A garden brand that sells only online wants a robotic lawn mower for small private lawns, up to 300 m², that stays inside a wire laid round the edge. Plan on 30,000 a year. It sits at the cheap end of its market, so cost matters a great deal. It should cut 160 mm wide, with the height set between 20 and 50 mm by the owner without tools. It has to climb 15°, turn round in a passage 0.8 m wide and shrug off bumps into trees. People will hose it down, so IP45. Keep it under 6.5 kg, to be carried in one hand, and within 500 x 360 x 230 mm. It runs on 18 V and should draw about 60 W while mowing.

The charging station and wire are already bought in. The station has two prongs, centred 110 mm above the lawn, that wipe on contacts measuring 52 mm over their outer faces. It gives 0.7 A at up to 21.4 V, and the wire carries a 10 kHz signal. We also need to pass the safety standard for robotic mowers: the blades stop within two seconds when someone lifts or tips it, or hits a stop control that anybody can find. Each one travels alone by parcel and will be dropped. Returns eat the margin, so owners must be able to change blades and battery themselves with hand tools.

We mould plastics, press and bend sheet, machine and assemble in house. Our regular suppliers do castings, forgings, extrusions, powder metal, rubber, springs, cut foam and film, electronics, motors and standard hardware.

**Design reasoning**

## What the lawn and the parcel ask

At the mass I expect, 5.5 kg, a 15° slope pulls back with 5.5 × 9.81 × sin 15° = 14 N. I allow another 10 N for long grass. A jerk on the handle I take as three times the weight, 160 N. For the parcel I assume packing that holds a drop to 50 g, so a 0.35 kg battery pushes with 172 N.

## Driven wheels in front, one castor behind

Two driven wheels steer by their difference in speed, and a single castor keeps three points on uneven ground. Four driven wheels would add two gearmotors, 0.8 kg, and scrub the turf in turns.

The axle could lie at either end. At the tail it would leave the charging contacts about 300 mm ahead of it, and a heading error of 2° would move them 10 mm sideways. With the axle 140 mm behind the nose they move about 4 mm, so I drive the front wheels. The price is grip: climbing nose first moves weight to the castor. I estimate that the driven wheels carry four fifths of the weight on the level, with battery and gearmotors close to the axle. On the slope, with the centre of mass about 0.1 m up and the castor touching down 0.267 m behind the axle, they then need a friction coefficient of at least sin 15° / (0.8 × cos 15° − sin 15° × 0.1 / 0.267) = 0.38, and more again in long grass, hence the soft tread with two staggered rows of 24 lugs.

The tail reaches about 311 mm from the axle's middle, so the mower spins in a circle of 0.62 m.

## A cutter that moves inside a body that doesn't

Three small blades swing on a disc. A rigid bar would meet a stone with its whole inertia; here a 2.5 g blade folds back. At 3000 rpm the tips run at 25 m/s and each blade pulls on its screw with about 15 N. The motor drives the disc directly: 0.125 N·m × 314 rad/s = 39 W. It is brushless, because two hours a day over a season is some 400 hours.

Raising the whole body would change the cutting height, but also lift the contacts off the station's 110 mm. So only the cutter moves. Its motor stands in a cup that slides in a fixed guide, and a sleeve with three ramps lifts it 30 mm in a quarter turn. A knob drives the sleeve through 15 and 50 teeth, so its 300° covers the range in seven positions 5 mm apart. A motor for this would add cost for a setting that is seldom changed.

The ramps rise at about 30°, too steep to trust to friction. The cutter unit weighs about 7 N and returns, without friction, 7 × 0.57 × 33 × 0.3 = 40 N·mm to the knob. A 5 mm ball under 9 N holds with about 100 N·mm.

At the lowest cut 45 mm of the cup is guided with 0.4 mm of play, which lets it tilt 0.5°, or 0.7 mm at the blade tips; at the highest it is 0.8°, or 1.1 mm. A shield moves with the cup and hangs 4 mm below the blades at every height.

## One dry box under an unsealed shell

Sealing the visible covers would mean sealing every seam round handle, key and knob, and one cracked cover would let water in. Instead a tub and lid form a closed chassis, and the shell over it may leak. A 4 mm sponge cord in a 2.8 mm groove is squeezed 30% by twelve screws. Lip seals close the axles, a rubber bellows the moving cup, O-rings the knob and rain pins, and a foam gasket the battery hatch. A vent membrane evens out the pressure.

## Wheel drives

On the slope each wheel needs 24 N / 2 × 0.082 m = 1.0 N·m. The 36 mm gearmotors give 1.5 N·m rated at 40 rpm, which is 0.34 m/s, and 2.5 peak. Their motors are brushed, for cost.

The gearbox doesn't carry the wheel. An 8 mm spindle runs in two 608 bearings in its own housing, and a loose sleeve passes only torque. If the whole mower lands on one wheel with 160 N, the outer bearing takes 160 × 24.5 / 9.5 = 410 N, well within a 608's static rating of over 1 kN.

## Knowing when to stop

The red stop key rises about 10 mm above its surroundings. Its magnet acts on two Hall switches through the closed lid, so it needs no hole. Only a present field means run; a lost magnet therefore stops the mower too.

When the tail is lifted, the castor drops 6 mm and takes a second magnet away from its sensors. For a lifted nose there is only the wheel motors' current. A tilt sensor isn't in the model yet, and it can't tell a small lift from a slope. That isn't enough: the blades may run on.

A floating shell with switches would feel bumps more gently, but it adds mounts and moving gaps that a parcel can damage. I fix the shell and sense obstacles by motor current.

## Battery, boards and leads

Five 18650 cells give 18 V and 2.0 Ah, or 36 Wh: 36 minutes at 60 W, then about three hours on the station. One run sweeps 0.34 × 0.16 × 2160 = 118 m² without overlap, and twelve hours allow about three. Ten cells would run longer, but would cost and weigh more to save trips that nobody waits for.

The main board lies flat between the wheels. A narrow board in the nose picks up the wire's signal, one under the keypad serves keys and display, and a small one watches the castor. The cutter's lead has a loose turn for its 30 mm of travel. The charging wires part at a sealed connector under the tub's front flange, in reach from below.

## Materials and moulds

At 30,000 a year steel moulds pay, so covers, chassis and most of the mechanism are injection moulded, with about 1° of draft on the large walls, 3 mm thick. Covers and lid are ASA, which stands sunlight. The tub is flame-retardant PC-ABS. The motor cup is PBT-GF30, because nylon would swell in the damp and eat into the 0.4 mm of play. Axle housings, blade disc and castor fork are PA6-GF30; sleeve, gear and pinion are acetal.

Metal stays where it works harder: turned spindles, sintered couplings, an aluminium cutter hub, and blades stamped from 420 stainless steel, then hardened and ground.

## Assembly and what the owner can reach

Drives, height unit, castor and three of the boards go into the tub. The lid arrives complete with its controls; knob and sleeve are each turned to their lowest stop, which times the gears. The shell follows as one unit on four screws, then the wheels and the blade disc.

From below, the owner reaches three blade screws with a 3 mm hex key, and four hatch screws to the battery, which a ribbon pulls out.

## Check

- **Cut and height:** met, 160 mm and 20 to 50 mm.
- **300 m²:** to be tested; a day's runs sweep about 350 m², but a wandering path overlaps.
- **Slope:** torque met, 1.0 against 1.5 N·m. Grip on wet grass is to be tested. Backing uphill may leave only about 2 N on the castor, close to where the lift sensor trips, so the controller takes two seconds to reach 0.34 m/s in reverse. With the centre of mass about 0.1 m up, that start takes another 5.5 × 0.17 × 0.1 / 0.24 = 0.4 N off the castor; whether the sensor stays quiet is to be tested.
- **Passage:** room to turn met, 0.62 m; steering between two runs of wire so close together is to be tested.
- **Mass and size:** met, 5.5 kg and about 450 x 325 x 199 mm.
- **Handle:** 160 N puts 160 × 191 / 104 = 294 N on the rear pair of hood screws, and 160 × 343 / 192 = 286 N on the rear pair that holds the shell to the chassis; to be tested.
- **18 V:** met.
- **60 W:** to be tested in long grass. On level lawn each wheel needs 10 N / 2 × 0.082 m = 0.41 N·m, so about 0.7 × 0.41 / 1.5 = 0.2 A; on the slope it is 0.7 × 1.0 / 1.5 = 0.47 A. With the cutter at its rated 2.5 A that makes 2.9 A × 18 V = 52 W and 3.4 A × 18 V = 61 W. All motors at rated current would draw 3.9 A × 18 V = 70 W, but mowing doesn't ask that much of the wheels.
- **IP45:** to be tested, above all at the bellows.
- **Station:** contacts met at 110 mm height and 52 mm; 0.7 A fits the three-hour charge, but 21.4 V leaves only 0.4 V over a full pack's 21 V for two diodes and a switch, so how full it gets in that time has to be worked out. Reception of the wire is to be tested.
- **Safety standard and two-second stop:** missed. A lifted nose is the weak case, since no switch feels it and the blades may run on. The shell's two front mounts must let it rise a little against springs and trip a Hall switch there; travel and spring force have to be worked out, as does how the rear mounts, which are screwed tight, let the shell tilt, and it brings back some of the moving gaps that a parcel can damage. Tipping is open too: the main board must gain a tilt sensor for it. With the stop key and a lifted tail, the two seconds are to be tested.
- **Bumps:** to be tested. With no sprung bumper the port's lower lip meets a wall first, with an estimated 170 to 210 N.
- **Parcel drop:** to be tested.
- **Blades and battery:** met, with hand tools.
- **Cost:** not costed. The brushed wheel motors are the saving whose life I would test first.

The model that follows doesn't yet contain the sprung front mounts or the tilt sensor. Please don't release it until lifting the nose stops the blades, and tipping does as well.

design.py (build123d, millimetres) builds the pieces and their assembly, and ends with product, the parts list, where each made piece names the folder of its shop programs. Its other words: bodies: what moves as one, the first standing still; joins: how the copies of a body hold; joints: a tree, each at 0 in the pose drawn; holds_by: the pair that keeps a setting, or hand, or load; lifted: off the floor for this move; flexible: thin and springy; stops: copies that meet at the end of a range; couples: gears, screws, belts and cables; followers: pushed along until they touch; rolls: how it runs on the floor; springs: their two ends; cables: drawn only; order: each copy with the way it comes from, and how far; show: about six seconds of the product at work; along: threaded on before the wire is fixed; slings: cloth or cord fast to two bodies; limbs: a latch, tab or flap that bends as part of its piece; yearly: how many are made in a year; spec: the ratings, loads, sizes and flows of such a product; turn: leaves its place by turning; drives: what moves each axis. Part 1 of 4:

FILE: design.py
"""Boundary-wire robotic lawn mower, 160 mm cut. x to its left, y to its tail, z up; origin on the lawn under the axle."""
import math
from functools import cache

from build123d import *


WALL = 3  # body, hood, tub, lid and wheels
SKIN = 2.5  # deck and small mouldings
SEAM = 0.4  # gap between covers
DRAFT, LEAST_DRAFT = math.tan(math.radians(1)), math.tan(math.radians(0.6))
SHUT_OFF = math.tan(math.radians(4))  # lean of the edges at which the halves of a mould meet
FILLET, SMALL_FILLET = WALL / 2, 1.2  # inside corners of the large and of the small mouldings
TIGHT_FILLET, LEAST_FILLET = 0.8, 0.5  # where more would sink a face that shows, or touch a neighbour

# Screws for plastics: thread, length, pilot hole, clearance hole, boss
BIG_D, BIG_L, BIG_PILOT, BIG_CLEAR, BIG_BOSS = 3.9, 13, 3.1, 4.5, 8
SMALL_D, SMALL_L, SMALL_PILOT, SMALL_CLEAR, SMALL_BOSS = 2.9, 9.5, 2.3, 3.4, 6

# Body. Each station of a skin is its foot, the corner that its shoulder rounds off, and its top end.
SKIRT_Z, NOSE_Z, CHIN_Z = 46, 63, 68
NOSE_STATIONS = [((0, -142, 40), (0, -138, 108), (0, -128, 131)), ((52, -141, 40), (48, -137, 113), (36, -126, 131)),
                 ((100, -134, 40), (90, -130, 122), (68, -121, 133)), ((138, -122, 40), (127, -117, 135), (92, -102, 153)),
                 ((160, -105, 40), (154, -101, 143), (110, -84, 167)), ((164, -80, 40), (162, -77, 166), (122, -64, 180)),
                 ((164, -42, 40), (162, -40, 178), (128, -35, 188)), ((164, 0, 40), (162, 1, 181), (130, 3, 191)),
                 ((164, 42, 40), (162, 42, 181), (131, 43, 191)), ((164, 84, 40), (162, 84, 180), (131, 84, 190))]
TAIL_STATIONS = [((0, 304, 38), (0, 301, 112), (0, 251, 160)), ((55, 297, 38), (54, 294, 112), (42, 248, 160)),
                 ((107, 274, 38), (105, 272, 116), (78, 237, 160)), ((146, 232, 38), (143, 231, 128), (104, 211, 160)),
                 ((159, 173, 38), (156, 173, 138), (114, 168, 160)), ((157, 108, 38), (154, 108, 140), (118, 108, 160)),
                 ((157, 40, 38), (154, 40, 140), (118, 40, 160))]
FENDER_END = [(131, 60, 191), (149, 45, 185), (128, 87, 156)]  # three corners of the fender's sloping rear face
CHEEK = [(146.5, 220), (147.5, 140), (175, 104)]  # x, z: the flat cheek over the bumper's corner
FLANK_ROWS = [(30, 139), (110, 135), (190, 128), (240, 121), (285, 112)]  # y, x of the hollow flank's knee
FLANK_KNEE_Z, FLANK_R = 108, 16
FLANK_START = [(175, 0), (120, 104)]  # plan line along which the flank leaves the fender
ARCH = [(-92, 30, 0), (-86, 138, 25), (-72, 165, 45), (-25, 178, 120), (45, 178, 5), (85, 118, 15), (87, 30, 0)]  # y, z, radius
ARCH_X, ARCH_LOW_X, ARCH_LOW_Z = 135.5, 116.5, 147
LIP = [(0, 314, 210), (80, 300, 130), (142, 251, 110), (154, 192, 0), (130, 150, 0)]
LIP_TOP, LIP_RUN = 51, 8
LIP_RISE, LIP_RAMP = 5, (80, 112)  # the lip stands higher across the tail; x of the ramp at each end
LABEL, LABEL_DEPTH = (-68, 68, 67, 101, 4), 0.8  # sunken field in the tail
SCOOP = [(0, 258, 190), (72, 243, 14), (92, 330, 0)]
SCOOP_Z = 127
FANG = [((93, -130.5), (116, -124), (138, -114)), ((62, -135.5), (112, -122.5), (149, -100.5))]  # plan arcs of its floor, low and high
FANG_Z = (76, 122)
RETURN_X = 138  # the skirt turns in behind each wheel
RETURN_ROUND = [(140, 83.5, 0), (155, 88, 9), (160, 112, 0), (180, 112, 0), (180, 70, 0), (140, 70, 0)]  # plan of what rounds that corner off
LINER, LINER_Z = [(112.5, -41), (115.5, -41), (115.5, 85.5), (141, 85.5), (141, 88.5), (112.5, 88.5)], 112  # plan and lower edge of the inner wall of each wheel arch
CHIN = [(80, 55), (56, 106), (40, 113)]  # x, z of the recessed chin's edge
CHIN_INSIDE = [(83, 50), (85, 133)]
CHIN_FACE = [(55, -139.5), (115, -133)]  # z, y at its middle
CHIN_BOW = 3.5
LEDGE = [(-150, 127.5), (-112, 127.5), (-92, 145), (-60, 162), (-25, 172), (44, 172), (66, 154.5), (330, 154.5)]  # y, z of the floor under the hood
BAY = [(57, -44, 10), (58, 14, 10), (70, 30, 10), (70, 212, 25)]  # opening for the lid's console
# The body's rounded inside corners, each by its middle
SHELL_CORNERS = [(122, -76, 168), (144, -31, 178), (151, -94, 130), (53, -125, 125), (56, -112, 128), (91, 43, 169), (101, 66, 155),  # nose, fenders and floor
                 (126, 176, 149), (95, 231, 152), (0, 307, 54), (0, 303, 63),  # flanks and the tail's lip
                 (0, 250, 152), (75, 250, 145), (76, 262, 131), (0, 281, 124), (0, 259, 127)]  # scoop under the handle
LINER_CORNERS = [(x, y, z) for x, _ in LINER[:2] for y, z in ((-33, 167), (9, 169), (54, 160), (76, 152))] + [(115, 86, 132), (121, 86, 152)]
SKIRT_CORNERS = [(133, 88, 130), (133, 86, 130), (146, -107, 101), (85, -127, 111), (84, -132, 75)]  # at the liners' ends, and behind the bumper's recesses
SEAT_CORNERS = [(74, -117, 128), (91, -104, 135), (118, -77, 153), (129, -36, 169), (132, 10, 172), (132, 55, 163), (132, 75, 155)]  # the hood's edge lies close in these

# Hood and deck. A row is y, the crown's height, then x and z of the crease and of the outer edge.
CROWN_FRONT = [(-142, 120, 56, 114, 66, 114), (-129, 133.5, 58, 127, 68, 127), (-114, 146, 63, 139.5, 79, 143), (-96, 158, 70, 151.5, 100, 159),
               (-76, 169, 77, 162.5, 117, 174), (-55, 176.5, 84, 170, 125, 184.5), (-28, 182, 92, 176, 128, 190), (12, 186, 98, 180.5, 130, 192.5),
               (60, 187.5, 101, 182.5, 131, 191.5)]
CROWN_REAR = [(78, 187.7, 102, 182.7, 130, 174), (130, 188, 102, 183.3, 129, 174), (180, 187, 100, 183, 125, 174), (220, 185.5, 95, 182, 119, 174),
              (255, 183, 80, 180, 108, 173.5), (280, 179.5, 50, 177.5, 84, 172.5), (306, 171.5, 25, 170.5, 60, 167.5)]
HOOD = [(0, -132, 400), (66, -123, 8), (124, -76, 70), (131.5, 10, 500), (129, 150, 800), (115, 256, 55), (62, 295, 90), (0, 302, 250)]
HOOD_HOLE = [(0, -28.5, 0), (38, -28.5, 2), (50, -66, 4), (77, -58, 12), (92, -14, 150), (100, 80, 700), (98, 180, 500), (89, 256, 30), (45, 276, 110), (0, 280, 200)]
HANDLE_FROM, HANDLE_LIP_Z = 212, 168
CREASE_BLEND = 0.02  # under the hood
DECK_TAIL = [(130, -120, 0), (130, 175, 20), (68, 225, 110), (0, 241, 170)]  # where the deck's rear bevel begins
DECK_TAIL_Z, DECK_BEVEL = 183, 0.5
STEP = [(60, 22, 8), (66, 120, 400), (62, 203, 36), (0, 213, 170)]
STEP_DEPTH = 2
RECESS = [(53, 40, 12), (55.5, 112, 2), (51, 119, 2), (51, 192, 26), (0, 201, 150)]  # it narrows behind the keypad
CONSOLE_Z = 180  # the lid's top, which is the floor of the recess
HOOD_TAB = (124, 22, 12, 166)  # x, y, length and lower end of the tab that shows in each wheel arch
HOOD_SCREWS = [(62, -92, 134), (112, 100, 150), (106, 204, 150)]  # x, y, floor of the body's well
DECK_SCREWS = [(69, -34, 160), (84, 80, 150), (80, 190, 150)]
GRIP_SCREWS = [(0, 288.5), (86.5, 263.8), (-86.5, 263.8)]
SHELL_MOUNTS = [(108, -52), (108, 140)]
MOUNT_Z = 142

# Charging port
PORT = [(32, 92, 6), (46, 110, 7), (32, 127.2, 6)]  # x, z, radius
PORT_FRONT, PORT_LEAN, PORT_BACK, PORT_WALL = -136, 13, -108, 3
PORT_EAR, EAR_REACH = (51, -117, 97), (4.5, 6)  # x, y and top of the two screwed ears, level with the lip that meets obstacles; their reach beside and before the screw
EAR_GUSSET, GUSSET_T = [(-114.5, 97.5), (-119.5, 97.5), (-130, 119), (-125, 126), (-111.5, 126), (-98, 138)], 2.5  # y, z and thickness; it braces each ear's boss on nose and floor
EAR_PILOT_L, EAR_CORE = 12, 3  # above its pilot, that boss is cored from the floor
PORT_RIM, PORT_BEVEL = 1.8, 6  # width of the mouth's rim, depth of its bevel
TONGUE, TONGUE_FRONT = [(23, 101, 1.5), (23, 125.5, 0), (16, 125.5, 0), (16, 109, 1.5)], -127  # x, z, radius of the U-shaped block between the contacts
CONTACT_T, CONTACT_W, CONTACT_X, CONTACT_SCREW_X, CONTACT_Z = 0.5, 8, 25.5, 32, 110
CONTACT_SLOT, THIN_NUT_T = (CONTACT_X - 1.8, CONTACT_X + 0.7), 1.5  # passes the lead-in, and keeps the contact from turning

# Stop key
KEY_HALF, KEY_ROUND = 35, 1.8
KEY_SIDE = [(-27.5, 170, 0), (-27, 182.5, 2), (-6, 194, 12), (26.5, 197, 3), (29, 170, 0)]  # y, z, radius
KEY_FIELD, KEY_FIELD_Z, KEY_FIELD_SLOPE = (-30, 30, -12, 22.5, 4), 194.2, 0.06  # sunken field in its top, which runs out at the front
KEY_Z, KEY_PIVOT_Y, KEY_PIN, KEY_TRAVEL = KEY_SIDE[0][1], -21, 5, 6  # its lower edge is level with its trunnions
KEY_TAB_Y, KEY_TAB_T, KEY_SCREW_X = 18, 2, 45.5  # tabs that the spring presses under two washers
KEY_SPRING = (6, 9, 0.8, 187)  # y, outside diameter, wire, upper seat
KEY_MAGNET = (33, 174.3)  # y of its south face, which looks aft, and z of its axis
TERRACE_Z = 163  # the lid under the key

# Wheels
AXLE_Z, LUGS, LUG_W = 82, 24, 19
WHEEL_X, WHEEL_W, RIM_R, TYRE_R = 120.5, 39, 69.5, 73.5
SPOKE_HALF, SLOT_W, SLOT_R, DISH, CAP_R = 11.5, 15, (23, 60), 11, 17
SPOKE_FIELD, SPOKE_FIELD_DEPTH = [(61.5, -6, 1), (66.5, -12, 1), (66.5, 12, 1), (61.5, 6, 1)], 0.8  # sunken field at the end of each spoke
HUB_X = (138, 149)
GROOVE_ROUND, HUB_GROOVE = 0.6, (20.65, 154.2, 0.75)  # round bottoms of the narrow grooves in the wheel's back; r, z and radius of the innermost
WHEEL_POSE, RIGHT_WHEEL_POSE = 23, 173

# Height knob
KNOB_Y, KNOB_R, KNOB_TOP, KNOB_DISH, KNOB_POSE = 151.5, 33.5, 199, 1.2, 22
LOBE = [(31.8, -13, 6), (31.8, 13, 6), (17.6, 29, 7), (18.3, 60, 14), (17.6, 91, 7)]  # radius, angle, rounding: a lobe and the hub's bulge beside it
POINTER = [(27.5, 0), (21, 3), (21, -3)]
KNOB_Z, KNOB_HUB, KNOB_STEP, KNOB_STEPS = CONSOLE_Z + 0.8, 20, 50, 7  # only its hub stands on the console
KNOB_TURN = KNOB_STEP * (KNOB_STEPS - 1) / 2  # each way from the middle step
GRIP_Z, GRIP_SEAT_Z, GRIP_WALL = 155.5, 162, 2

PAD_HALF, PAD_Y, PAD_T = 46, (50, 100), 0.125
WINDOW_HALF, WINDOW_Y, WINDOW_T = 38, (58, 75), 1
KEYS_X, KEYS_Y, KEYS_SIZE = (-31.5, -10.5, 10.5, 31.5), 86, (15, 10)
KEYS_FIELD, KEYS_RELIEF = (-42, 42, KEYS_Y - 9, KEYS_Y + 9, 2), 0.8  # the foil spans this field freely
RAIN_X, RAIN_Y, RAIN_PITCH, RAIN_TOP = 55.5, 65, 8.5, 186
RAIN_SEAT_Z, RAIN_GLAND = CONSOLE_Z - WALL - 1.5, (5.4, 1.9)  # seat of the terminals; diameter and depth for each pin's O-ring

# Sealed chassis
TUB = [(93.5, -94, 22), (93.5, 222, 45), (42, 270, 30)]  # at the rim
FLOOR_Z, STEP_Y, DECKHEAD_Z, FLANGE_Z, RIM_Z = 48, 28, 88, 109, 115  # the floor steps up over cutter and castor
CORD_D, GROOVE_W, GROOVE_DEPTH, RIB_W = 4, 5, 2.8, 1.5
FLANGE_OUT = GROOVE_W + 2 * RIB_W - WALL
LID_SCREWS = [(62, -103.5), (103, -70), (103, 36), (103, 104), (103, 178), (76, 251)]
LUG_WIDTH, LUG_BOSS, LUG_DEPTH, GUSSET_T, GUSSET_DEPTH = 11, 9.6, 13, 2.4, 20  # each lid screw's lug; depths from the rim
MOUNT_POST, MOUNT_PAD = 15.5, 23  # the lid's posts under the shell, and their feet
HATCH_BAY = (38, -83, -24, 90)  # half width, front, back, roof of the battery bay
HATCH_SCREWS = [(48, -77), (48, -30)]
GASKET_T, GASKET_FITTED, CUSHION_T, CUSHION_FITTED = 3, 2, 4, 2.8
BATTERY, BATTERY_CORNER = (70, 56, 38), 7  # five 18650 cells, three and two
RIBBON_W, RIBBON_T, RIBBON_TAB = 12, 0.3, 35  # the pack is pulled out by this
BATTERY_LEAD, BATTERY_PLUG, PLUG_IN, LEAD_WAY = (22, -40), (8.5, 12, 11), 4, 17  # the plug is drawn down through the way in the bay's roof
DOME = [(44, -87, 10), (83, -61, 14), (83, 214, 36)]
DOME_Z = 134
CONSOLE = [(63.5, 34, 6), (63.5, 110, 0), (57, 196, 28), (0, 205, 150)]
TERRACE = [(52, -35, 8), (52, 44, 0)]
TAIL, TAIL_Z = [(20, 190, 0), (20, 254, 6)], 122.5  # room over the lift sensor
GROMMET_AT, GROMMET = (12, -70), (9, 1.6, 4, 13)  # hole in the lid, bores for wires of 1.8, their pitch, flange
CONNECTOR, CLIP_PRONG = (35, 8, 9.5), (6.5, 15.5, 1.6)  # length, width, height over its latch; x from and to, and thickness
CONNECTOR_AT = (0, TUB[0][1], FLANGE_Z - CONNECTOR[1] / 2 - 0.1)  # it lies under the front flange, in reach from below
VENT_AT = (-14, -48)
LEAD_X, LEAD_CLIPS = -72, (150, 90)

# Wheel drives
MOTOR_X, MOTOR_D, GEARBOX_L, CAN_L, ENCODER_L, MOTOR_SHAFT_L, MOTOR_PCD, MOTOR_BOSS = 89, 36, 39.5, 32, 6.5, 12, 28, 22
SHAFT_D, SHAFT_FLAT, SHAFT_NECK = 8, 7, 3  # the flat ends so far from a motor's face
SEAT_X, SEAT_HALF, SPIGOT_D, HOUSING_X, HOUSING_PCD, HOUSING_END = 93.6, 26, 39, 103, 58, 137.5
BEARING, SEAL = (8, 22, 7), (8, 24, 7)  # 608, and a shaft seal to DIN 3760
SEAL_X, BEARING_SEAT = HOUSING_END - SEAL[2], BEARING[1] - 0.08
BEARINGS_X = (112, 121.5)
STUB_X, COLLAR_X, COLLAR_D, CROSS_PIN_X, SPINDLE_END = MOTOR_X + MOTOR_SHAFT_L + 0.5, BEARINGS_X[0] - 2, 11, 140, 158
COUPLING_D, COUPLING_X, COUPLING_PLAY = 14, (MOTOR_X + SHAFT_NECK + 0.2, COLLAR_X - 0.2), 0.05  # play on each side of its D bore
CIRCLIP_X, CIRCLIP_GROOVE = BEARINGS_X[1] + BEARING[2], (7.6, 0.9)  # DIN 471 8
RELIEF = (4.6, 2)  # behind the M6 thread
THREAD_X = HUB_X[1] - 0.3 + RELIEF[1]

# Cutter, drawn at the middle of its heights of 20 to 50
CUT_D, BLADE_Z, LIFT = 160, 35, 15
MODULE, PINION_TEETH, GEAR_TEETH = 1, 15, 50
CUTTER_Y = KNOB_Y - MODULE * (PINION_TEETH + GEAR_TEETH) / 2
RAMP_RISE = LIFT / (KNOB_TURN * PINION_TEETH / GEAR_TEETH)  # mm for each degree of the sleeve
BLADE, BLADE_R, BLADE_HOLE = (35, 18, 0.6), 55, 6.3
SHOULDER_D, SHOULDER_L = 6, 1.4
DISC_R, DISC_Z, DISC_HUB_Z, HUB_PCD = 65, BLADE_Z + SHOULDER_L, 44, 28
HUB_FLANGE, HUB_D, HUB_Z = (38, 6), 16, (41.2, 57.5)
SHIELD_R, SHIELD_Z = 88, BLADE_Z - 4  # its rim hangs below the blades
COMB_SLOTS, COMB_W, COMB_STEP, COMB_Z = 13, 8, 8.5, BLADE_Z + 5  # lets grass in at the front, and no finger
CLAMP_RING, CUP_COLLAR = (56, 23, 1.5), 8  # outside, inside, thickness
CUP_Z, CUP_R, CUP_TOP, LUG_Z, LUG_T, LUG_END = 57.5, 27.5, 135, 129.2, 4.4, 35.5
RAILS, RAIL_W, RAIL_H, RAIL_TOP, RAIL_PLAY = 6, 5, 0.5, CUP_TOP - 0.6, 0.2  # the cup's ribs; play on each side at the lowest cut
CUTTER_MOTOR, CUTTER_SHOULDER = (42, 58, 18, 33), 10  # diameter, length, shaft length, bolt circle; diameter of the shaft's shoulder
HUB_WASHER = (12, 4.3, 1.6)
LUG_ANGLES = (90, 210, 330)
WELL_D, GUIDE_FOOT, GUIDE_Z, GUIDE_TOP, GUIDE_SCREW_R = 70, CUP_Z + LIFT + 2, DECKHEAD_Z + WALL, CUP_TOP + LIFT + 1, 48
DOWEL_R, DOWEL_D, DOWEL_HOLE, DOWEL_SLACK = 49, 4, 4.2, 0.8  # the second dowel stands in a slot, with this slack along it
SLEEVE_Z, SLEEVE_TOP, SLEEVE_R, SLEEVE_PLAY, SLEEVE_FLANGE_R, POST_R, POST_D = GUIDE_Z + WALL, GUIDE_TOP - 0.3, 31.5, 0.3, 44, 36.5, 7.6
CAP_TOP, JOURNAL_D, LEAD_HOLE, BEARING_PLAY = GUIDE_TOP + SKIN, 28.5, 24, 0.2
GEAR_Z, GEAR_W, TOOTH_LEAD = CAP_TOP + 0.4, 6.5, 1.2
PINION_Z, PINION_BORE, DETENT_Z, DETENT_R, DETENT_HOLE, BALL_D = GEAR_Z + SKIN + 0.5, 7, 166, 17, 2.8, 5
STEM_D, STEM_TOP, STEM_FLATS, STEM_PLAY, STEM_GLAND = 13.7, 187, 10, 0.25, (16.9, 2.6)  # stem at the console's top; diameter and depth for its O-ring
BALL_Z = DETENT_Z + math.sqrt(BALL_D ** 2 - DETENT_HOLE ** 2) / 2
DETENT_SPRING = (4.8, 0.6)  # outside diameter, wire

# Castor
CASTOR_Y, CASTOR_D, CASTOR_W, TRAIL, CASTOR_DROP = 254, 60, 24, 13, 6
FORK_Z, FORK_GAP, FORK_LEG = (63, 73), 26, 3.5
TOWER_Z, BUSH = (76.5, DECKHEAD_Z + 2.5), (8, 12, 8, 16, 2)  # bush: bore, outside, length, flange, flange thickness
BUSH_SEAT, BUSH_IN, UPPER_BUSH_Z = BUSH[1] - 0.08, BUSH[2] - BUSH[4], 97.5  # the lower bush is in the tower, the upper one in the tub
RETAINER_Z, RETAINER_T, RETAINER_BORE = TOWER_Z[0] + BUSH_IN + 0.2, 1.2, 8.5  # ledge in the tower over its bush, on which the stem's clip lands
CLIP_Z, CLIP_T, STEM_GROOVE, AXLE_GROOVE = RETAINER_Z + RETAINER_T + CASTOR_DROP, 0.7, (6, 0.75), (5, 0.75)  # grooves for DIN 6799 6 and 5
CASTOR_SPRING, STEM_END = (10.2, 0.45), UPPER_BUSH_Z + BUSH_IN + 1  # outside diameter, wire
MAGNET = (6, 3)
TOWER_D, TOWER_FLANGE, TOWER_FLANGE_T, TOWER_SCREWS = 17, [(0, -35, 6), (33, 13, 6)], 3.5, [(0, -23), (22, 6), (-22, 6)]
POCKET_Z, POCKET_D, POCKET_ROOF = STEM_END + MAGNET[1] + 0.7, 10, 2  # the tub's closed pocket over stem and magnet

# Boards: outline (x0, x1, y0, y1), underside, screws and plugs
PCB_T = 1.6
MAIN_BOARD, MAIN_Z, MAIN_SCREWS = (-66, 66, -62, 44), 105, [(32, -57), (60, 38)]
MAIN_PLUGS = {"battery": (54, -56), "left motor": (60, 6), "right motor": (-60, 6), "cutter": (0, 38), "panel": (36, 38), "lift": (-44, 38),
              "boundary": (-14, -56), "charge": (12, -56)}
WIRE_BOARD, WIRE_Z, WIRE_SCREWS, WIRE_PLUG = (-70, 70, -87, -65), 101.5, [(32, -76)], (-14, -76)
PANEL_BOARD, PANEL_Z, PANEL_SCREWS, PANEL_PLUGS = (-48, 48, 37.6, 103), 168.4, [(43, 46), (43, 98)], {"main": (14, 46), "rain": (41, 72)}
HALL_BOARD, HALL_SCREWS, HALL_SENSOR_Y = (-16, 16, -11, 11), [(11, 0)], 7
# The castor's magnet faces the Hall board through a wall: 68 mT standing, 10 lifted; its switches close by 35.5 and open by 15.
LIFT_BOARD_AT = (0, CASTOR_Y - HALL_SENSOR_Y, POCKET_Z + POCKET_ROOF + 1.9)  # the sensors' side
# The stop key's magnet gives two switches on the panel board 10 mT while the key is up; they close by 5, and only that means run.
# The field turns over after 3.5 of the magnet's 5.5 of travel.
STOP_SENSORS = [(2, 39.9)]


def both(points):
    """Each point and its mirror image across the middle."""
    return [(s * p[0], *p[1:]) for p in points for s in (1, -1)]


def whole(half):
    """A symmetric outline from its left half."""
    return list(half) + [(-p[0], *p[1:]) for p in half[::-1] if p[0]]


def polar(r, angle, x=0, y=0):
    return x + r * math.cos(math.radians(angle)), y + r * math.sin(math.radians(angle))


def outline(corners, inset=0.0, z=0.0):
    """A closed line through corners (x, y, radius), moved inward by inset. Radii that would run into each other shrink."""
    p, n = [Vector(c[0], c[1], z) for c in corners], len(corners)
    turn = math.copysign(1, sum(a.X * b.Y - b.X * a.Y for a, b in zip(p, p[1:] + p[:1])))
    sides = [p[(i + 1) % n] - p[i] for i in range(n)]
    ways = [(sides[i - 1].normalized(), sides[i].normalized()) for i in range(n)]
    angles = [math.atan2(a.cross(b).Z, a.dot(b)) for a, b in ways]
    runs = [sum(c[2:]) * math.tan(abs(angle) / 2) for c, angle in zip(corners, angles)]
    fits = [min(1, (sides[i].length - 0.6) / (runs[i] + runs[(i + 1) % n] + 1e-9)) for i in range(n)]
    bends = []
    for i, ((a, b), angle) in enumerate(zip(ways, angles)):
        at = p[i] + Vector(-a.Y - b.Y, a.X + b.X) * (turn * inset / (1 + a.dot(b)))
        r = max(corners[i][2] * min(fits[i - 1], fits[i]) - inset * turn * math.copysign(1, angle), 0.3) if runs[i] else 0
        run = r * math.tan(abs(angle) / 2)
        bends.append((at - a * run, at + (b - a).normalized() * (r / math.cos(angle / 2) - r), at + b * run) if r else (at,))
    edges = []
    for bend, following in zip(bends, bends[1:] + bends[:1]):
        if len(bend) > 1:
            edges.append(Edge.make_three_point_arc(*bend))
        edges.append(Edge.make_line(bend[-1], following[0]))
    return Wire(edges)


def prism(corners, *levels, plane=Plane.XY):
    """A drafted solid: the outline at each level (height, inset)."""
    if len(levels) == 2 and levels[0][1] == levels[1][1]:
        solid = Solid.extrude(Face(outline(corners, levels[0][1], levels[0][0])), (0, 0, levels[1][0] - levels[0][0]))
    else:
        solid = Solid.make_loft([outline(corners, inset, z) for z, inset in levels], ruled=True)
    return solid.moved(plane.location)


def drafted(corners, z0, z1, inset=0.0, plane=Plane.XY, draft=DRAFT):
    """The outline at z0, narrowing toward z1."""
    return prism(corners, (z0, inset), (z1, inset + abs(z1 - z0) * draft), plane=plane)


def oblong(x0, x1, y0, y1, r=0):
    return [(x0, y0, r), (x1, y0, r), (x1, y1, r), (x0, y1, r)]


def block(x0, x1, y0, y1, z0, z1):
    return Solid.make_box(abs(x1 - x0), abs(y1 - y0), abs(z1 - z0), Plane((min(x0, x1), min(y0, y1), min(z0, z1))))


def peg(x, y, z0, z1, d, draft=0.0):
    """A round boss or hole, d across at z0 and growing toward z1 by its draft."""
    plane = Plane((x, y, z0), z_dir=(0, 0, z1 - z0))
    return Solid.make_cone(d / 2, d / 2 + abs(z1 - z0) * draft, abs(z1 - z0), plane) if draft else Solid.make_cylinder(d / 2, abs(z1 - z0), plane)


def pilot(x, y, mouth, floor, d):
    """A drafted hole for a screw, d across where its thread grips."""
    return peg(x, y, mouth, floor, d + 0.08, -LEAST_DRAFT)


def turned(*profile):
    """A solid of revolution about z through the points (r, z)."""
    return Solid.revolve(Face(Wire.make_polygon([(r, 0, z) for r, z in profile])), 360, Axis.Z)


def tube(outside, inside, length, z=0.0):
    return turned((inside / 2, z), (outside / 2, z), (outside / 2, z + length), (inside / 2, z + length))


def pair(solid):
    return [solid, solid.mirror(Plane.YZ)]


def ring_of(solid, count, start=0.0, step=None):
    return [solid.rotate(Axis.Z, start + i * (step or 360 / count)) for i in range(count)]


def creases(solid, way, least=30):
    """The edges at which a solid's faces bend by more than so many degrees, into an inside or round an outside corner."""
    sides, found = {}, []
    for face in solid.faces():
        for edge in face.edges():
            sides.setdefault(edge, []).append(face)
    for edge, faces in sides.items():
        if len(faces) == 2:
            first, second = (face.normal_at(edge @ 0.5) for face in faces)
            if way * math.degrees(math.atan2(first.cross(second).dot(edge % 0.5), first.dot(second))) > least:
                found.append(edge)
    return ShapeList(found)


def level(edges, *heights):
    """Those edges that lie flat at one of these heights."""
    return ShapeList(edge for edge in edges if any(all(abs((edge @ t).Z - z) < 0.01 for t in (0, 0.5, 1)) for z in heights))


def among(edges, x=(-400, 400), y=(-400, 400), z=(-400, 400)):
    """Those edges whose middles lie in this space, to the left or to the right."""
    return ShapeList(edge for edge in edges if all(low < at < high for at, (low, high) in zip((abs(edge.center().X), edge.center().Y, edge.center().Z), (x, y, z))))


INSIDE, OUTSIDE = -1, 1
ACROSS = Plane.YZ  # outlines in y and z, swept along x
AHEAD = Plane.XZ  # outlines in x and z, swept toward the nose


def skin(stations, inset, weight, top):
    """A U-shaped wall that rounds over into a shoulder, as a solid."""
    columns = [[Vector(p) for p in s] for s in stations]
    columns = [[Vector(-p.X, p.Y, p.Z) for p in c] for c in columns[:0:-1]] + columns
    columns = [(foot, corner, end + (end - corner).normalized() * 7) for foot, corner, end in columns]

    curves = [Edge.make_bezier(*c, weights=[1, weight, 1]) for c in columns]
    way, rings = math.copysign(1, stations[0][0][1]), []
    for step in range(15):
        outer = [curve.position_at(step / 14) for curve in curves]
        rings.append([])
        for i, curve in enumerate(curves):
            along = outer[min(i + 1, len(outer) - 1)] - outer[max(i - 1, 0)]
            shift = along.cross(curve.tangent_at(step / 14)).normalized() * (way * inset)
            rings[-1].append(outer[i] + Vector(shift.X, shift.Y * (0 < i < len(curves) - 1), shift.Z * (step > 0)))
    rings.append([Vector(p.X, p.Y, top) for p in rings[-1]])
    wires = [Wire([Edge.make_spline(r, parameters=list(range(len(r)))), Edge.make_line(r[-1], r[0])]) for r in rings]
    return closed(wires[0], wires[-1], Shell.make_loft(wires[:-1]), Shell.make_loft(wires[-2:], ruled=True))


def closed(first, last, *lofts):
    """The solid inside lofts that follow each other, with a flat face at each end."""
    return Solid(Shell([Face(first), Face(last), *(face for part in lofts for face in part.faces())]))


def even(rows, count=18):
    """Rows at even steps on smooth curves through the given ones: a loft through uneven sections bulges."""
    rates = [[(v - u) / (b[0] - a[0]) for u, v in zip(a, b)] for a, b in zip(rows, rows[1:])]
    slopes = [rates[0], *([2 * p * q / (p + q) if p * q > 0 else 0 for p, q in zip(a, b)] for a, b in zip(rates, rates[1:])), rates[-1]]
    out = []
    for i in range(count):
        y = rows[0][0] + (rows[-1][0] - rows[0][0]) * i / (count - 1)
        k = min(sum(row[0] <= y for row in rows), len(rows) - 1) - 1
        h = rows[k + 1][0] - rows[k][0]
        t = (y - rows[k][0]) / h
        out.append([(1 + 2 * t) * (1 - t) ** 2 * a + t * (1 - t) ** 2 * h * p + t * t * (3 - 2 * t) * b + t * t * (t - 1) * h * q
                    for a, b, p, q in zip(rows[k], rows[k + 1], slopes[k], slopes[k + 1])])
    return out


def sector(r0, r1, a0, a1, z0, z1):
    """A piece of a ring, between two angles."""
    return Solid.revolve(Face(Wire.make_polygon([(r0, 0, z0), (r1, 0, z0), (r1, 0, z1), (r0, 0, z1)])), a1 - a0, Axis.Z).rotate(Axis.Z, a0)


def teeth(count, z, start=0.0, backlash=0.12):
    """The face of a 20 degree involute spur gear, with a tooth at the angle start."""
    pitch = MODULE * count / 2
    base, root, tip = pitch * math.cos(math.radians(20)), pitch - 1.25 * MODULE, pitch + MODULE
    roll = lambda r: math.degrees(math.sqrt(max(r * r / base ** 2 - 1, 0)) - math.acos(min(base / r, 1)))
    half = lambda r: 90 / count - math.degrees(backlash / 2 / pitch) + roll(pitch) - roll(r)
    low, edges = max(base, root), []
    for i in range(count):
        a = start + i * 360 / count
        rising, falling = ([(*polar(r, a + s * half(r)), z) for r in (low, (low + tip) / 2, tip)] for s in (-1, 1))
        gap = [falling[0], *([(*polar(root, a + k), z) for k in (half(low), 360 / count - half(low))] if low > root else []), (*polar(low, a + 360 / count - half(low)), z)]
        edges += [Edge.make_three_point_arc(*rising), Edge.make_line(rising[2], falling[2]), Edge.make_three_point_arc(*falling[::-1]), *(Edge.make_line(p, q) for p, q in zip(gap, gap[1:]))]
    return Face(Wire(edges))


# ---------------------------------------------------------------- outer shell
@cache
def crown(inset, blend=0.0):
    """All that lies under the top surface that hood and deck share; its creases may be blended over a share of the arch between them."""
    front = even(CROWN_FRONT)
    rows, wires = front + even(CROWN_REAR), []
    for i, (y, top, x1, z1, x2, z2) in enumerate(rows):
        a, b = rows[max(i - 1, 0)], rows[min(i + 1, len(rows) - 1)]
        drop = inset * math.hypot(1, (b[1] - a[1]) / (b[0] - a[0]))
        far = (x2 + 16, y, z2 + 16 * (z2 - z1) / (x2 - x1) - drop * 1.05)
        side = [(x1, y, z1 - drop), far, (far[0], y, 95)]
        line = side + [(-x, y, z) for x, y, z in side[::-1]]
        poles = [line[-1], (0, y, 2 * top - z1 - drop), line[0]]
        if blend:
            middles = [(Vector(line[k]) + Vector(line[j])) / 2 for k, j in ((-1, -2), (0, 1))]
            poles, line = [line[-2], middles[0], *poles, middles[1], line[1]], line[1:-1]
            curve = Edge.make_bspline(poles, [-0.3 - blend] * 3 + [-blend, 0, 1, 1 + blend] + [1.3 + blend] * 3, 2)
        else:
            curve = Edge.make_bezier(*poles)
        wires.append(Wire([curve, *(Edge.make_line(p, q) for p, q in zip(line, line[1:]))]))
    n = len(front)
    return closed(wires[0], wires[-1], Shell.make_loft(wires[:n]), Shell.make_loft(wires[n - 1:n + 1], ruled=True), Shell.make_loft(wires[n:]))


@cache
def crown_at(x, y):
    """The top surface over a point, and its normal."""
    return max(crown(0).find_intersection_points(Axis((x, y, 0), (0, 0, 1))), key=lambda hit: hit[0].Z)


def hanging(solid, x, y, under=SKIN / 2):
    """A boss, tab or hole that ends so far under the top surface."""
    point, normal = crown_at(x, y)
    return solid.split(Plane(point - normal * under, z_dir=normal), keep=Keep.BOTTOM)


def over_ledge(drop):
    """All that lies over the body's sunken floor."""
    return prism(LEDGE + [(LEDGE[-1][0], 230), (LEDGE[0][0], 230)], (-200, -drop), (200, -drop), plane=ACROSS)


def flank(inset):
    """The hollow in the skirt behind a wheel."""
    sections = [outline([(x - 2.5, 220), (x, FLANK_KNEE_Z, FLANK_R), (x + 70, FLANK_KNEE_Z - 76), (x + 70, 220)], -inset, -y).moved(AHEAD.location) for y, x in FLANK_ROWS]
    return Solid.make_loft(sections).cut(drafted([*FLANK_START, (60, 104), (60, 0)], 20, 230, inset))


def fang(inset):
    """The recess in each corner of the bumper: a ledge at its foot, fading out upward."""
    sections = []
    low, high = FANG
    for z, arc, deep, wide in ((FANG_Z[0] - 8 - inset, low, -6, 2), (FANG_Z[0] - inset / 2, low, 0, 0), (FANG_Z[1] + 8, high, 0, 0)):
        along = (Vector(arc[2]) - Vector(arc[0])).normalized()
        inward = Vector(-along.Y, along.X)
        a, m, b = (Vector(*p, z) + inward * (deep + inset) + along * (k * (wide + inset / 3)) for p, k in zip(arc, (-1, 0, 1)))
        line = [b, b - inward * 14 + along * 9, a - inward * 14 - along * 12, a]
        sections.append(Wire([Edge.make_three_point_arc(a, m, b), *(Edge.make_line(p, q) for p, q in zip(line, line[1:]))]))
    return Solid.make_loft(sections, ruled=True)


def chin(inset, inside=False):
    """The shallow recess under the charging port. Inside, its sides run straight up, so that the core can leave."""
    edge = prism(whole(CHIN_INSIDE), (110, 0), (150, 0), plane=AHEAD) if inside else prism(whole(CHIN), (125, 3 - inset), (150, -6 - inset), plane=AHEAD)
    x = CHIN[0][0] + 12
    face = Solid.make_loft([Wire([Edge.make_three_point_arc((-x, y + inset + CHIN_BOW * 2, z), (0, y + inset, z), (x, y + inset + CHIN_BOW * 2, z)),
                                  *Wire.make_polygon([(x, y + inset + CHIN_BOW * 2, z), (x, -160, z), (-x, -160, z), (-x, y + inset + CHIN_BOW * 2, z)], close=False).edges()])
                            for z, y in ((CHIN_FACE[0][0] - 10, CHIN_FACE[0][1] - 1), (CHIN_FACE[1][0] + 20, CHIN_FACE[1][1] + 2))], ruled=True)
    return edge & face


def wells(inset):
    """Seats in the body's floor for the bosses of hood and deck."""
    return [peg(x, y, z - inset, 185, BIG_BOSS + 1.6 + 2 * inset, 3 * DRAFT) for x, y, z in both(HOOD_SCREWS + DECK_SCREWS)]


def tail_lip(inset, rise=0.0):
    """The flared lower edge of the tail."""
    knee = LIP_TOP + rise - inset / 2
    return prism(whole(LIP), (SKIRT_Z - 4 + rise, inset), (knee, inset + 0.1), (knee + LIP_RUN, inset + LIP_RUN + 1))


def raised_lip(inset):
    near, far = LIP_RAMP
    ramps = prism(whole([(far, SKIRT_Z), (far, LIP_TOP), (near, LIP_TOP + LIP_RISE + LIP_RUN + 1)]), (-330, inset / 2), (-200, inset / 2), plane=AHEAD)
    return tail_lip(inset + 0.4, LIP_RISE) & ramps


def label_field(grow=0.0):
    """What lies behind the floor of the tail's sunken field."""
    return drafted(oblong(*LABEL), -340, -280, -grow - 2, AHEAD, 3 * DRAFT).cut(skin(TAIL_STATIONS, LABEL_DEPTH + grow, 2.5, 180))


@cache
def body_form(inset):
    """The body as a solid, inset under its outer face."""
    a, b, c = (Vector(p) for p in FENDER_END)
    up = (b - a).cross(c - a).normalized()
    behind = block(100, 200, 0, 120, 20, 230).split(Plane(a - up * inset, z_dir=up))
    with BuildPart() as form:
        add(skin(NOSE_STATIONS, inset, 3, 215), clean=False)
        for hollow in (behind, prism(CHEEK + [(CHEEK[2][0], CHEEK[0][1] + 9)], (-100, -inset), (150, -inset), plane=AHEAD), block(122, 200, 10, 120, 20, 139)):
            add(pair(hollow), mode=Mode.SUBTRACT, clean=False)
        add(skin(TAIL_STATIONS, inset, 2.5, 180), clean=False)
        add(tail_lip(inset), clean=False)
        add(raised_lip(inset), clean=False)
        for hollow in (pair(flank(inset)), pair(drafted(RETURN_ROUND, SKIRT_Z - 10, 112, -inset, draft=-2 * DRAFT)), pair(fang(inset)), chin(inset, inset > 0),
                       prism(whole(SCOOP), (SCOOP_Z - inset, 5 - inset), (165, -4 - inset)),
                       drafted(whole(HOOD), 220, 110, -SEAM - inset - 110 * DRAFT) & over_ledge(inset), wells(inset)):
            add(hollow, mode=Mode.SUBTRACT, clean=False)
    return form.part


def body_underside(lift=0.0):
    """What the lower edge and the wheel arches leave free; the mould parts a little above it."""
    arch = [prism(ARCH, (ARCH_X, -lift), (260, -lift), plane=ACROSS), prism(ARCH, (ARCH_LOW_X, -lift), (ARCH_X + 5, -lift), plane=ACROSS) & block(100, 200, -150, 150, 0, ARCH_LOW_Z)]
    chin_edge = prism(whole([(84, NOSE_Z - 4), (75, CHIN_Z)]), (100, -lift), (240, -lift), plane=AHEAD)
    return [*pair(arch[0].fuse(arch[1])), block(-260, 260, -240, 0, 0, NOSE_Z + lift), block(-260, 260, 0, 400, 0, SKIRT_Z + lift), chin_edge]


def port_window(reach=160):
    """The port's notch in the nose; the hood closes it at the top."""
    low, side, top = PORT
    return prism(whole([low, side, (1.5 * top[0] - 0.5 * side[0], 1.5 * top[1] - 0.5 * side[1], 1)]), (-PORT_BACK - 2, -0.3), (reach, -0.3 - (reach + PORT_BACK) * DRAFT), plane=AHEAD)


@cache
def make_body():
    """Nose, wheel arches and skirt in one moulding, with a sunken floor for hood and deck."""
    ear_x, ear_y, ear_z = PORT_EAR
    tab_x, tab_y, tab_length, _ = HOOD_TAB
    gusset = prism(EAR_GUSSET, (ear_x - WALL, 0), (ear_x + WALL, 0), plane=ACROSS) & drafted(oblong(ear_x - GUSSET_T / 2, ear_x + GUSSET_T / 2, -150, -80), EAR_GUSSET[-1][1], ear_z, draft=LEAST_DRAFT)
    with BuildPart() as room:
        add(body_form(WALL), clean=False)
        add([peg(x, y, MOUNT_Z, 185, BIG_BOSS, DRAFT) for x, y in both(SHELL_MOUNTS)], mode=Mode.SUBTRACT, clean=False)
        add(pair(peg(ear_x, ear_y, ear_z, 130, SMALL_BOSS, DRAFT)), mode=Mode.SUBTRACT, clean=False)
        add(pair(drafted(oblong(RETURN_X, 170, 78, ARCH[-1][0] + 2), 30, 120, draft=-LEAST_DRAFT)), mode=Mode.SUBTRACT, clean=False)
        add(pair(drafted(LINER, 175, LINER_Z, draft=LEAST_DRAFT)), mode=Mode.SUBTRACT, clean=False)
    with BuildPart() as body:
        add(body_form(0), clean=False)
        for cut in body_underside():
            add(cut, mode=Mode.SUBTRACT, clean=False)
        add(room.part, mode=Mode.SUBTRACT, clean=False)
        add([label_field(), port_window(), prism(whole(BAY), (140, 0), (190, 0)), *pair(block(tab_x - 1.6, tab_x + 1.6, tab_y - tab_length / 2 - 0.5, tab_y + tab_length / 2 + 0.5, 160, 180)),
             *(peg(x, y, z - 5, z + 1, BIG_CLEAR) for x, y, z in both(HOOD_SCREWS + DECK_SCREWS)),
             *(pilot(x, y, MOUNT_Z, 175, BIG_PILOT) for x, y in both(SHELL_MOUNTS))], mode=Mode.SUBTRACT, clean=False)
        for middles, radius in ((SHELL_CORNERS, FILLET), (LINER_CORNERS, TIGHT_FILLET), (SKIRT_CORNERS, TIGHT_FILLET), (SEAT_CORNERS, LEAST_FILLET)):
            corners = creases(body.part, INSIDE)
            picked = [min(corners, key=lambda edge: (edge.center() - middle).length) for middle in both(middles)]
            add(body.solid().fillet(radius, picked), mode=Mode.REPLACE, clean=False)
        rings = ShapeList(edge for edge in creases(body.part, INSIDE) if edge.is_closed and edge.length > math.pi * SMALL_BOSS)  # round bosses and wells
        floors = level(rings, *(z for _, _, z in HOOD_SCREWS + DECK_SCREWS))
        add(body.solid().fillet(FILLET, rings - floors), mode=Mode.REPLACE, clean=False)
        add(pair(gusset), clean=False)
        add([*pair(pilot(ear_x, ear_y, ear_z, ear_z + EAR_PILOT_L, SMALL_PILOT)), *pair(peg(ear_x, ear_y, ear_z + EAR_PILOT_L + 2, 130, EAR_CORE, LEAST_DRAFT))], mode=Mode.SUBTRACT, clean=False)
    return body.part


def hood_plan(inset):
    return drafted(whole(HOOD), 110, 220, inset - 50 * DRAFT)


def hood_hole(inset):
    return drafted(whole(HOOD_HOLE), 220, 150, -inset - 37 * DRAFT)


def handle_lip(inset, low=HANDLE_LIP_Z):
    """The handle's inner wall, and all that lies within it."""
    return hood_hole(inset) & drafted(oblong(-150, 150, HANDLE_FROM - inset, 330), low, 230, draft=-SHUT_OFF)


def hood_rooms():
    """What the hood's walls enclose before and behind its step, with the corners under its top rounded."""
    step = CROWN_REAR[0][0]
    room = crown(WALL, CREASE_BLEND) & hood_plan(WALL)
    front, rear = (room.split(AHEAD.offset(-step), keep=side) for side in (Keep.TOP, Keep.BOTTOM))
    front = front.fillet(TIGHT_FILLET, among(creases(front, OUTSIDE), y=(-200, step - 1), z=(120, 200)))
    rear = rear.fillet(FILLET, among(creases(rear, OUTSIDE), y=(step + 1, 330), z=(120, 200))).cut(handle_lip(WALL))
    return [front, rear.fillet(FILLET, among(creases(rear, OUTSIDE), y=(HANDLE_FROM, 330), z=(HANDLE_LIP_Z + 2, 200)))]


def cover_bosses(screws):
    return [hanging(peg(x, y, z, 200, BIG_BOSS, LEAST_DRAFT), x, y) for x, y, z in both(screws)]


def with_roots(cover, screws):
    """A cover with its bosses blended into its top."""
    roots = [edge for edge in creases(cover, INSIDE) for x, y, _ in both(screws) if math.hypot(edge.center().X - x, edge.center().Y - y) < 0.6 * BIG_BOSS]
    return cover.fillet(LEAST_FILLET, roots)


def cover_pilots(screws):
    return [hanging(pilot(x, y, z, 200, BIG_PILOT), x, y, WALL) for x, y, z in both(screws)]

@cache
def make_hood():
    """White hood, side bands and loop handle."""
    tab_x, tab_y, tab_length, tab_z = HOOD_TAB
    tabs = pair(hanging(drafted(oblong(tab_x - 1.1, tab_x + 1.1, tab_y - tab_length / 2, tab_y + tab_length / 2), 195, tab_z, draft=LEAST_DRAFT), tab_x, tab_y))
    inside = cover_bosses(HOOD_SCREWS) + tabs + [hanging(peg(x, y, GRIP_SEAT_Z, 190, SMALL_BOSS, DRAFT), x, y) for x, y in GRIP_SCREWS]
    with BuildPart() as hood:
        add(crown(0) & hood_plan(0) & over_ledge(-0.3), clean=False)
        add(hood_rooms(), mode=Mode.SUBTRACT, clean=False)
        add(inside, clean=False)
        add(with_roots(hood.solid(), HOOD_SCREWS), mode=Mode.REPLACE, clean=False)
        add([hood_hole(0), *cover_pilots(HOOD_SCREWS), *(hanging(pilot(x, y, GRIP_SEAT_Z, 190, SMALL_PILOT), x, y, 2) for x, y in GRIP_SCREWS)], mode=Mode.SUBTRACT, clean=False)
    return hood.part


@cache
def grip_form(inset):
    """The handle's underside as a solid, open upward."""
    inner = prism(whole(HOOD_HOLE), (GRIP_Z - 5, -9 - inset), (GRIP_Z + 4 + inset / 2, -0.2 - inset * 1.1), (180, 0.2 - inset))
    outer = prism(whole(HOOD), (GRIP_Z + inset, WALL + 0.8 + inset), (175, WALL + 0.5 + inset))
    ends = drafted(oblong(-150, 150, HANDLE_FROM + 16, 330), 175, 150, inset)
    form = (outer & ends).cut(inner)
    if inset == GRIP_WALL:
        form = form.fillet(GRIP_WALL / 2, creases(form, OUTSIDE).filter_by_position(Axis.Z, GRIP_Z, HANDLE_LIP_Z))
    return form.cut(*(peg(x, y, GRIP_SEAT_Z - GRIP_WALL + inset, 150, 6.4 + 2 * inset, DRAFT) for x, y in GRIP_SCREWS))


@cache
def make_grip():
    """Grey underside of the loop handle."""
    with BuildPart() as grip:
        add(grip_form(0))
        split(bisect_by=Plane.XY.offset(HANDLE_LIP_Z - 0.2), keep=Keep.BOTTOM)
        add(grip_form(GRIP_WALL), mode=Mode.SUBTRACT)
        add([peg(x, y, GRIP_Z, 170, SMALL_CLEAR) for x, y in GRIP_SCREWS], mode=Mode.SUBTRACT)
    return grip.part


@cache
def deck_form(inset):
    """The deck as a solid: crown, rear bevel, shallow step and the recess for the controls."""
    bevel = prism(whole(DECK_TAIL), (DECK_TAIL_Z - 40, inset * 1.1 - 40 * DECK_BEVEL), (DECK_TAIL_Z + 16, inset * 1.1 + 16 * DECK_BEVEL))
    step = prism(whole(STEP), (180, 9 - inset / 2), (190, -4 - inset / 2)).cut(crown(STEP_DEPTH + inset))
    recess = prism(whole(RECESS), (CONSOLE_Z - 3, 4.5 - inset * 1.1), (190, -3 - inset * 1.1))
    return (crown(inset) & bevel).cut(step).cut(recess)


@cache
def make_deck():
    """Dark U-shaped trim round the controls."""
    room = deck_form(SKIN)
    folds = among(creases(room, OUTSIDE), x=(-1, 100), y=(0, 240), z=(CONSOLE_Z, 190))  # behind bevel, step and recess
    with BuildPart() as deck:
        add(deck_form(0) & drafted(whole(HOOD_HOLE), LEDGE[-1][1] + 0.3, 200, SEAM + 0.5, draft=0), clean=False)
        add(room.fillet(SMALL_FILLET, folds), mode=Mode.SUBTRACT, clean=False)
        add([prism(whole(CONSOLE), (150, -1), (CONSOLE_Z + 0.3, -1)), prism(oblong(-KEY_HALF - 1, KEY_HALF + 1, -40, KEY_SIDE[-1][0] + 1.5, 3), (150, 0), (200, 0)),
             prism(RAIN_BLOCK, (150, -0.4), (200, -0.4))], mode=Mode.SUBTRACT, clean=False)
        add(cover_bosses(DECK_SCREWS), clean=False)
        add(with_roots(deck.solid(), DECK_SCREWS), mode=Mode.REPLACE, clean=False)
        add(cover_pilots(DECK_SCREWS), mode=Mode.SUBTRACT, clean=False)
    return deck.part


RAIN_BLOCK = oblong(RAIN_X - 7, RAIN_X + 7, RAIN_Y - 12, RAIN_Y + 12, 5)


PORT_MOUTH = Plane((0, PORT_FRONT, PORT[1][1]), x_dir=(1, 0, 0), z_dir=(0, -math.cos(math.radians(PORT_LEAN)), math.sin(math.radians(PORT_LEAN))))


@cache
def make_port():
    """Charging port: a six-sided cup with a block between the two contacts."""
    mouth = whole([(x, (z - PORT[1][1]) / math.cos(math.radians(PORT_LEAN)), r) for x, z, r in PORT])
    ear_x, ear_y, ear_z = PORT_EAR
    with BuildPart() as port:
        add(drafted(whole(PORT), 145, -PORT_BACK, plane=AHEAD, draft=LEAST_DRAFT))
        add(pair(drafted(oblong(PORT[0][0] - 2, ear_x + EAR_REACH[0], ear_z - WALL - 0.04, ear_z + 0.04), EAR_REACH[1] - ear_y, -PORT_BACK, plane=AHEAD, draft=LEAST_DRAFT)))
        split(bisect_by=PORT_MOUTH, keep=Keep.BOTTOM)
        add(drafted(whole(PORT), 145, SKIN - PORT_BACK, PORT_WALL, AHEAD), mode=Mode.SUBTRACT)
        add(Solid.make_loft([outline(mouth, inset).moved(Pos(0, y, 0) * PORT_MOUTH.location) for y, inset in ((-0.1, PORT_RIM), (PORT_BEVEL, PORT_WALL + 0.6))], ruled=True), mode=Mode.SUBTRACT)
        add(drafted(whole(TONGUE), -PORT_BACK, -TONGUE_FRONT, plane=AHEAD))
        add(drafted(whole(TONGUE), -PORT_BACK, -TONGUE_FRONT - 2, 2, AHEAD), mode=Mode.SUBTRACT)
        add(pair(block(*CONTACT_SLOT, PORT_BACK - SKIN, PORT_BACK, CONTACT_Z - CONTACT_W / 2 - 0.15, CONTACT_Z + CONTACT_W / 2 + 0.15)), mode=Mode.SUBTRACT)
        slot = [(ear_x + s * (SMALL_CLEAR / 2 + wider), y, r) for s, wider, y, r in ((-1, 0, ear_y - SMALL_CLEAR / 2, 1.3), (1, 0, ear_y - SMALL_CLEAR / 2, 1.3), (1, 0.2, PORT_BACK + 3, 0), (-1, 0.2, PORT_BACK + 3, 0))]
        add(pair(prism(slot, (ear_z - 2 * WALL, 0), (ear_z + WALL, 0))), mode=Mode.SUBTRACT)
        with Locations(AHEAD.offset(-PORT_BACK)), Locations((CONTACT_SCREW_X, CONTACT_Z), (-CONTACT_SCREW_X, CONTACT_Z)):
            Cylinder(SMALL_CLEAR / 2, 2 * SKIN + 0.2, mode=Mode.SUBTRACT)
    return port.part


@cache
def key_form(inset):
    side = prism([(y, z - 9 * (r == 0), r) for y, z, r in KEY_SIDE], (-50, inset), (50, inset), plane=ACROSS)
    form = side & prism(whole([(KEY_HALF + 0.5, 155), (KEY_HALF - 0.8, 205)]), (-50, inset), (50, inset), plane=AHEAD)
    rims = [edge for edge in form.edges() if abs(edge.center().X) > KEY_HALF / 2 and edge.center().Z > KEY_Z]
    return form.fillet(max(KEY_ROUND - inset, SMALL_FILLET), rims)


@cache
def make_stop_key():
    """Red stop key, hinged at its front edge."""
    with BuildPart() as key:
        add(key_form(0))
        split(bisect_by=Plane.XY.offset(KEY_Z))
        add(key_form(SKIN), mode=Mode.SUBTRACT)
        add(prism(oblong(*KEY_FIELD), (0, 0.6), (2, -0.6), plane=Plane((0, 0, KEY_FIELD_Z), x_dir=(1, 0, 0), z_dir=(0, -KEY_FIELD_SLOPE, 1))), mode=Mode.SUBTRACT)
        add(pair(peg(0, 0, KEY_HALF - 2, KEY_SCREW_X - 3.5, KEY_PIN).moved(ACROSS.location).translate((0, KEY_PIVOT_Y, KEY_Z))))  # trunnions
        add(pair(block(KEY_HALF - 1, KEY_SCREW_X - 3.5, KEY_TAB_Y - 5, KEY_TAB_Y + 5, KEY_Z, KEY_Z + KEY_TAB_T)))
        y, outside, wire, seat = KEY_SPRING
        add([peg(0, y, seat, 193.5, outside + 1, DRAFT), peg(0, y, seat - 4, seat, outside - 2 * wire - 0.6, DRAFT)])
        add(peg(0, y, seat - 4, 192.5, 4, -DRAFT), mode=Mode.SUBTRACT)
        y, z = KEY_MAGNET
        half = MAGNET[0] / 2 + 0.05
        add(drafted(oblong(-half - 1.6, half + 1.6, KEY_SIDE[-1][0] - 1.5, y), KEY_Z, z + 2, draft=LEAST_DRAFT))  # cradle for the magnet
        add([peg(0, z, -y, MAGNET[1] - y, 2 * half).moved(AHEAD.location), drafted(oblong(-half, half, y - MAGNET[1], y + 1), z, z + 2.5, draft=-LEAST_DRAFT)], mode=Mode.SUBTRACT)
    return key.part


def lobes(inset, z):
    """The knob's three-lobed grip."""
    return outline([(*polar(r, start + angle), rounding) for start in (0, 120, 240) for r, angle, rounding in LOBE], inset, z)


def stem_end(play=0.0):
    """The two flats by which the knob turns the pinion."""
    half = STEM_FLATS / 2 + play
    return peg(0, 0, CONSOLE_Z, STEM_TOP, STEM_D - 0.2 + 2 * play, -LEAST_DRAFT) & drafted(oblong(-STEM_D, STEM_D, -half, half), CONSOLE_Z, STEM_TOP, draft=LEAST_DRAFT)


@cache
def make_knob():
    """Height knob: a round foot and a three-lobed grip; its axis is z."""
    foot, roof = KNOB_Z, KNOB_TOP - KNOB_DISH - 2
    with BuildPart() as knob:
        add(turned((0, foot), (KNOB_R, foot), (KNOB_R - 0.03, foot + 1.5), (KNOB_R - 1.5, foot + SKIN), (0, foot + SKIN)))
        add(Solid.make_loft([lobes(0, foot + 1), lobes(0.6, KNOB_TOP - 2.5), lobes(2.8, KNOB_TOP)], ruled=True))
        add(Solid.make_loft([lobes(SKIN, foot), lobes(SKIN + 0.6, roof)], ruled=True), mode=Mode.SUBTRACT)
        add(peg(0, 0, CONSOLE_Z, roof + 0.5, KNOB_HUB, DRAFT))
        fillet(creases(knob.part, INSIDE), 1)
        add([stem_end(0.1), turned((3.2, STEM_TOP), (STEM_FLATS / 2 - 0.2, STEM_TOP), (STEM_FLATS / 2 - 0.3, roof), (3.3, roof)),
             pilot(0, 0, STEM_TOP, roof, SMALL_PILOT)], mode=Mode.SUBTRACT)
        add([turned((0, KNOB_TOP - KNOB_DISH), (10, KNOB_TOP - KNOB_DISH), (17, KNOB_TOP + 0.1), (0, KNOB_TOP + 0.1)),
             prism(POINTER, (KNOB_TOP - 0.5, 0.1), (KNOB_TOP + 0.1, 0)).rotate(Axis.Z, 240)], mode=Mode.SUBTRACT)
    return knob.part


# ---------------------------------------------------------------- drive wheels; their axis is z, and z is the distance from the mower's middle
FACE = WHEEL_X + WHEEL_W
CAP_SKIRT_Z, CAP_CATCH_Z = FACE - 2.5, HUB_X[1] - WALL - 0.1
CAP_FLAT = CAP_R - 0.75  # a flat on the cap's rim keeps the gate's vestige off the wheel


def wheel_pocket(inset):
    """One of the three dished fields between the spokes."""
    def edge(half, inner, outer, corner, z):
        root, tip = (math.sqrt(inner ** 2 - half ** 2), half), (math.sqrt((outer - corner) ** 2 - half ** 2), half)
        side = [Vector(*root, z), Vector(*tip, z), Vector(*polar(outer, math.degrees(math.asin((half + corner) / outer))), z)]
        other = [Vector(p.X, -p.Y, z).rotate(Axis.Z, 120) for p in side[::-1]]
        lines = [Edge.make_line(p, q) for run in (side, other) for p, q in zip(run, run[1:])]
        return Wire([*lines[:2], Edge.make_three_point_arc(side[2], (*polar(outer, 60), z), other[0]), *lines[2:], Edge.make_three_point_arc(other[2], (*polar(inner, 60), z), side[0])])
    k = inset * 1.15
    return Solid.make_loft([edge(SPOKE_HALF + 5 - k, 30 - k, 55 + k, 5, FACE - DISH - inset), edge(SPOKE_HALF - 0.4 - k, 21 - k, RIM_R - 2.6 + k * 0.1, 9, FACE + 1)], ruled=True)


@cache
def wheel_form(inset):
    slot = prism(oblong(SLOT_R[0], SLOT_R[1], -SLOT_W / 2, SLOT_W / 2, SLOT_W / 2 - 0.3), (FACE - DISH + 1 - inset, 2.5 - inset), (FACE + 1, -0.2 - inset))
    disc = peg(0, 0, WHEEL_X - inset, FACE - inset, 2 * (RIM_R - inset), -LEAST_DRAFT)
    return disc.cut(*ring_of(wheel_pocket(inset), 3)).cut(*ring_of(slot, 3)).cut(peg(0, 0, HUB_X[1] - inset, FACE + 1, 2 * (CAP_R + inset) - 0.4, DRAFT))


@cache
def make_wheel():
    """Dished wheel with three slotted spokes."""
    r, z, nose = HUB_GROOVE
    with BuildPart() as back:
        add(wheel_form(WALL))
        fillet([edge for edge in creases(back.part, OUTSIDE, 100) if math.hypot(edge.center().X, edge.center().Y) > SLOT_R[0]], GROOVE_ROUND)  # along the spokes
        fillet([edge for edge in level(creases(back.part, OUTSIDE), FACE - WALL) if edge.length > RIM_R], GROOVE_ROUND)  # along the rim
        add(tube(2 * r + WALL, 2 * r - WALL, WALL + 1, z).cut(Solid.make_torus(r, nose).translate((0, 0, z))), mode=Mode.SUBTRACT)  # round the cap's well
    with BuildPart() as wheel:
        add(wheel_form(0))
        corners = creases(wheel.part, INSIDE)
        fillet(corners - level(corners, HUB_X[1]), SMALL_FILLET)  # all but the seat of the cap's feet
        add(back.part, mode=Mode.SUBTRACT)
        add(ring_of(prism(SPOKE_FIELD, (FACE - SPOKE_FIELD_DEPTH, 0.3), (FACE, 0)), 3), mode=Mode.SUBTRACT)
        add([peg(0, 0, HUB_X[0], HUB_X[1] - 1, 13.6, DRAFT), drafted(oblong(-3.9, 3.9, -12.6, 12.6, 2), HUB_X[1] - 1, HUB_X[0])])
        fillet(creases(wheel.part, INSIDE).filter_by_position(Axis.Z, HUB_X[0], HUB_X[1] - WALL), 1)  # round the hub
        add([peg(0, 0, HUB_X[0], HUB_X[1], SHAFT_D + 0.1), prism(oblong(-1.52, 1.52, HUB_X[0] - 2, CROSS_PIN_X + 1.5, 1.5), (-10.3, 0), (10.3, 0), plane=AHEAD),  # the slot takes the cross pin
             *(block(-1.52, 1.52, s * 7.8, s * 10.3, HUB_X[0], HUB_X[1] - WALL) for s in (1, -1))], mode=Mode.SUBTRACT)
        add(ring_of(block(0, 20, -3.8, 3.8, 140, 155) & turned((CAP_R - 3.2, 140), (CAP_R - 0.25, 140), (CAP_R - 0.25, 155), (CAP_R - 3.2, 155)), 3), mode=Mode.SUBTRACT)  # for the cap's hooks
    return wheel.part


@cache
def make_tyre():
    """Soft tread with two staggered rows of pointed lugs."""
    middle = WHEEL_X + WHEEL_W / 2
    lug = [(TYRE_R - 1.5, -3.4), (AXLE_Z - 0.01, -0.9), (AXLE_Z - 0.01, 0.9), (TYRE_R - 1.5, 3.4)]
    with BuildPart() as tyre:
        add(turned((RIM_R, WHEEL_X), (TYRE_R - 0.4, WHEEL_X), (TYRE_R, middle), (TYRE_R - 0.4, FACE), (RIM_R - WHEEL_W * LEAST_DRAFT, FACE)))
        add(ring_of(drafted(lug, middle, middle + LUG_W, draft=LEAST_DRAFT), LUGS, 90 - WHEEL_POSE))
        add(ring_of(drafted(lug, middle, middle - LUG_W, draft=LEAST_DRAFT), LUGS, 90 - WHEEL_POSE + 180 / LUGS))
    return tyre.part
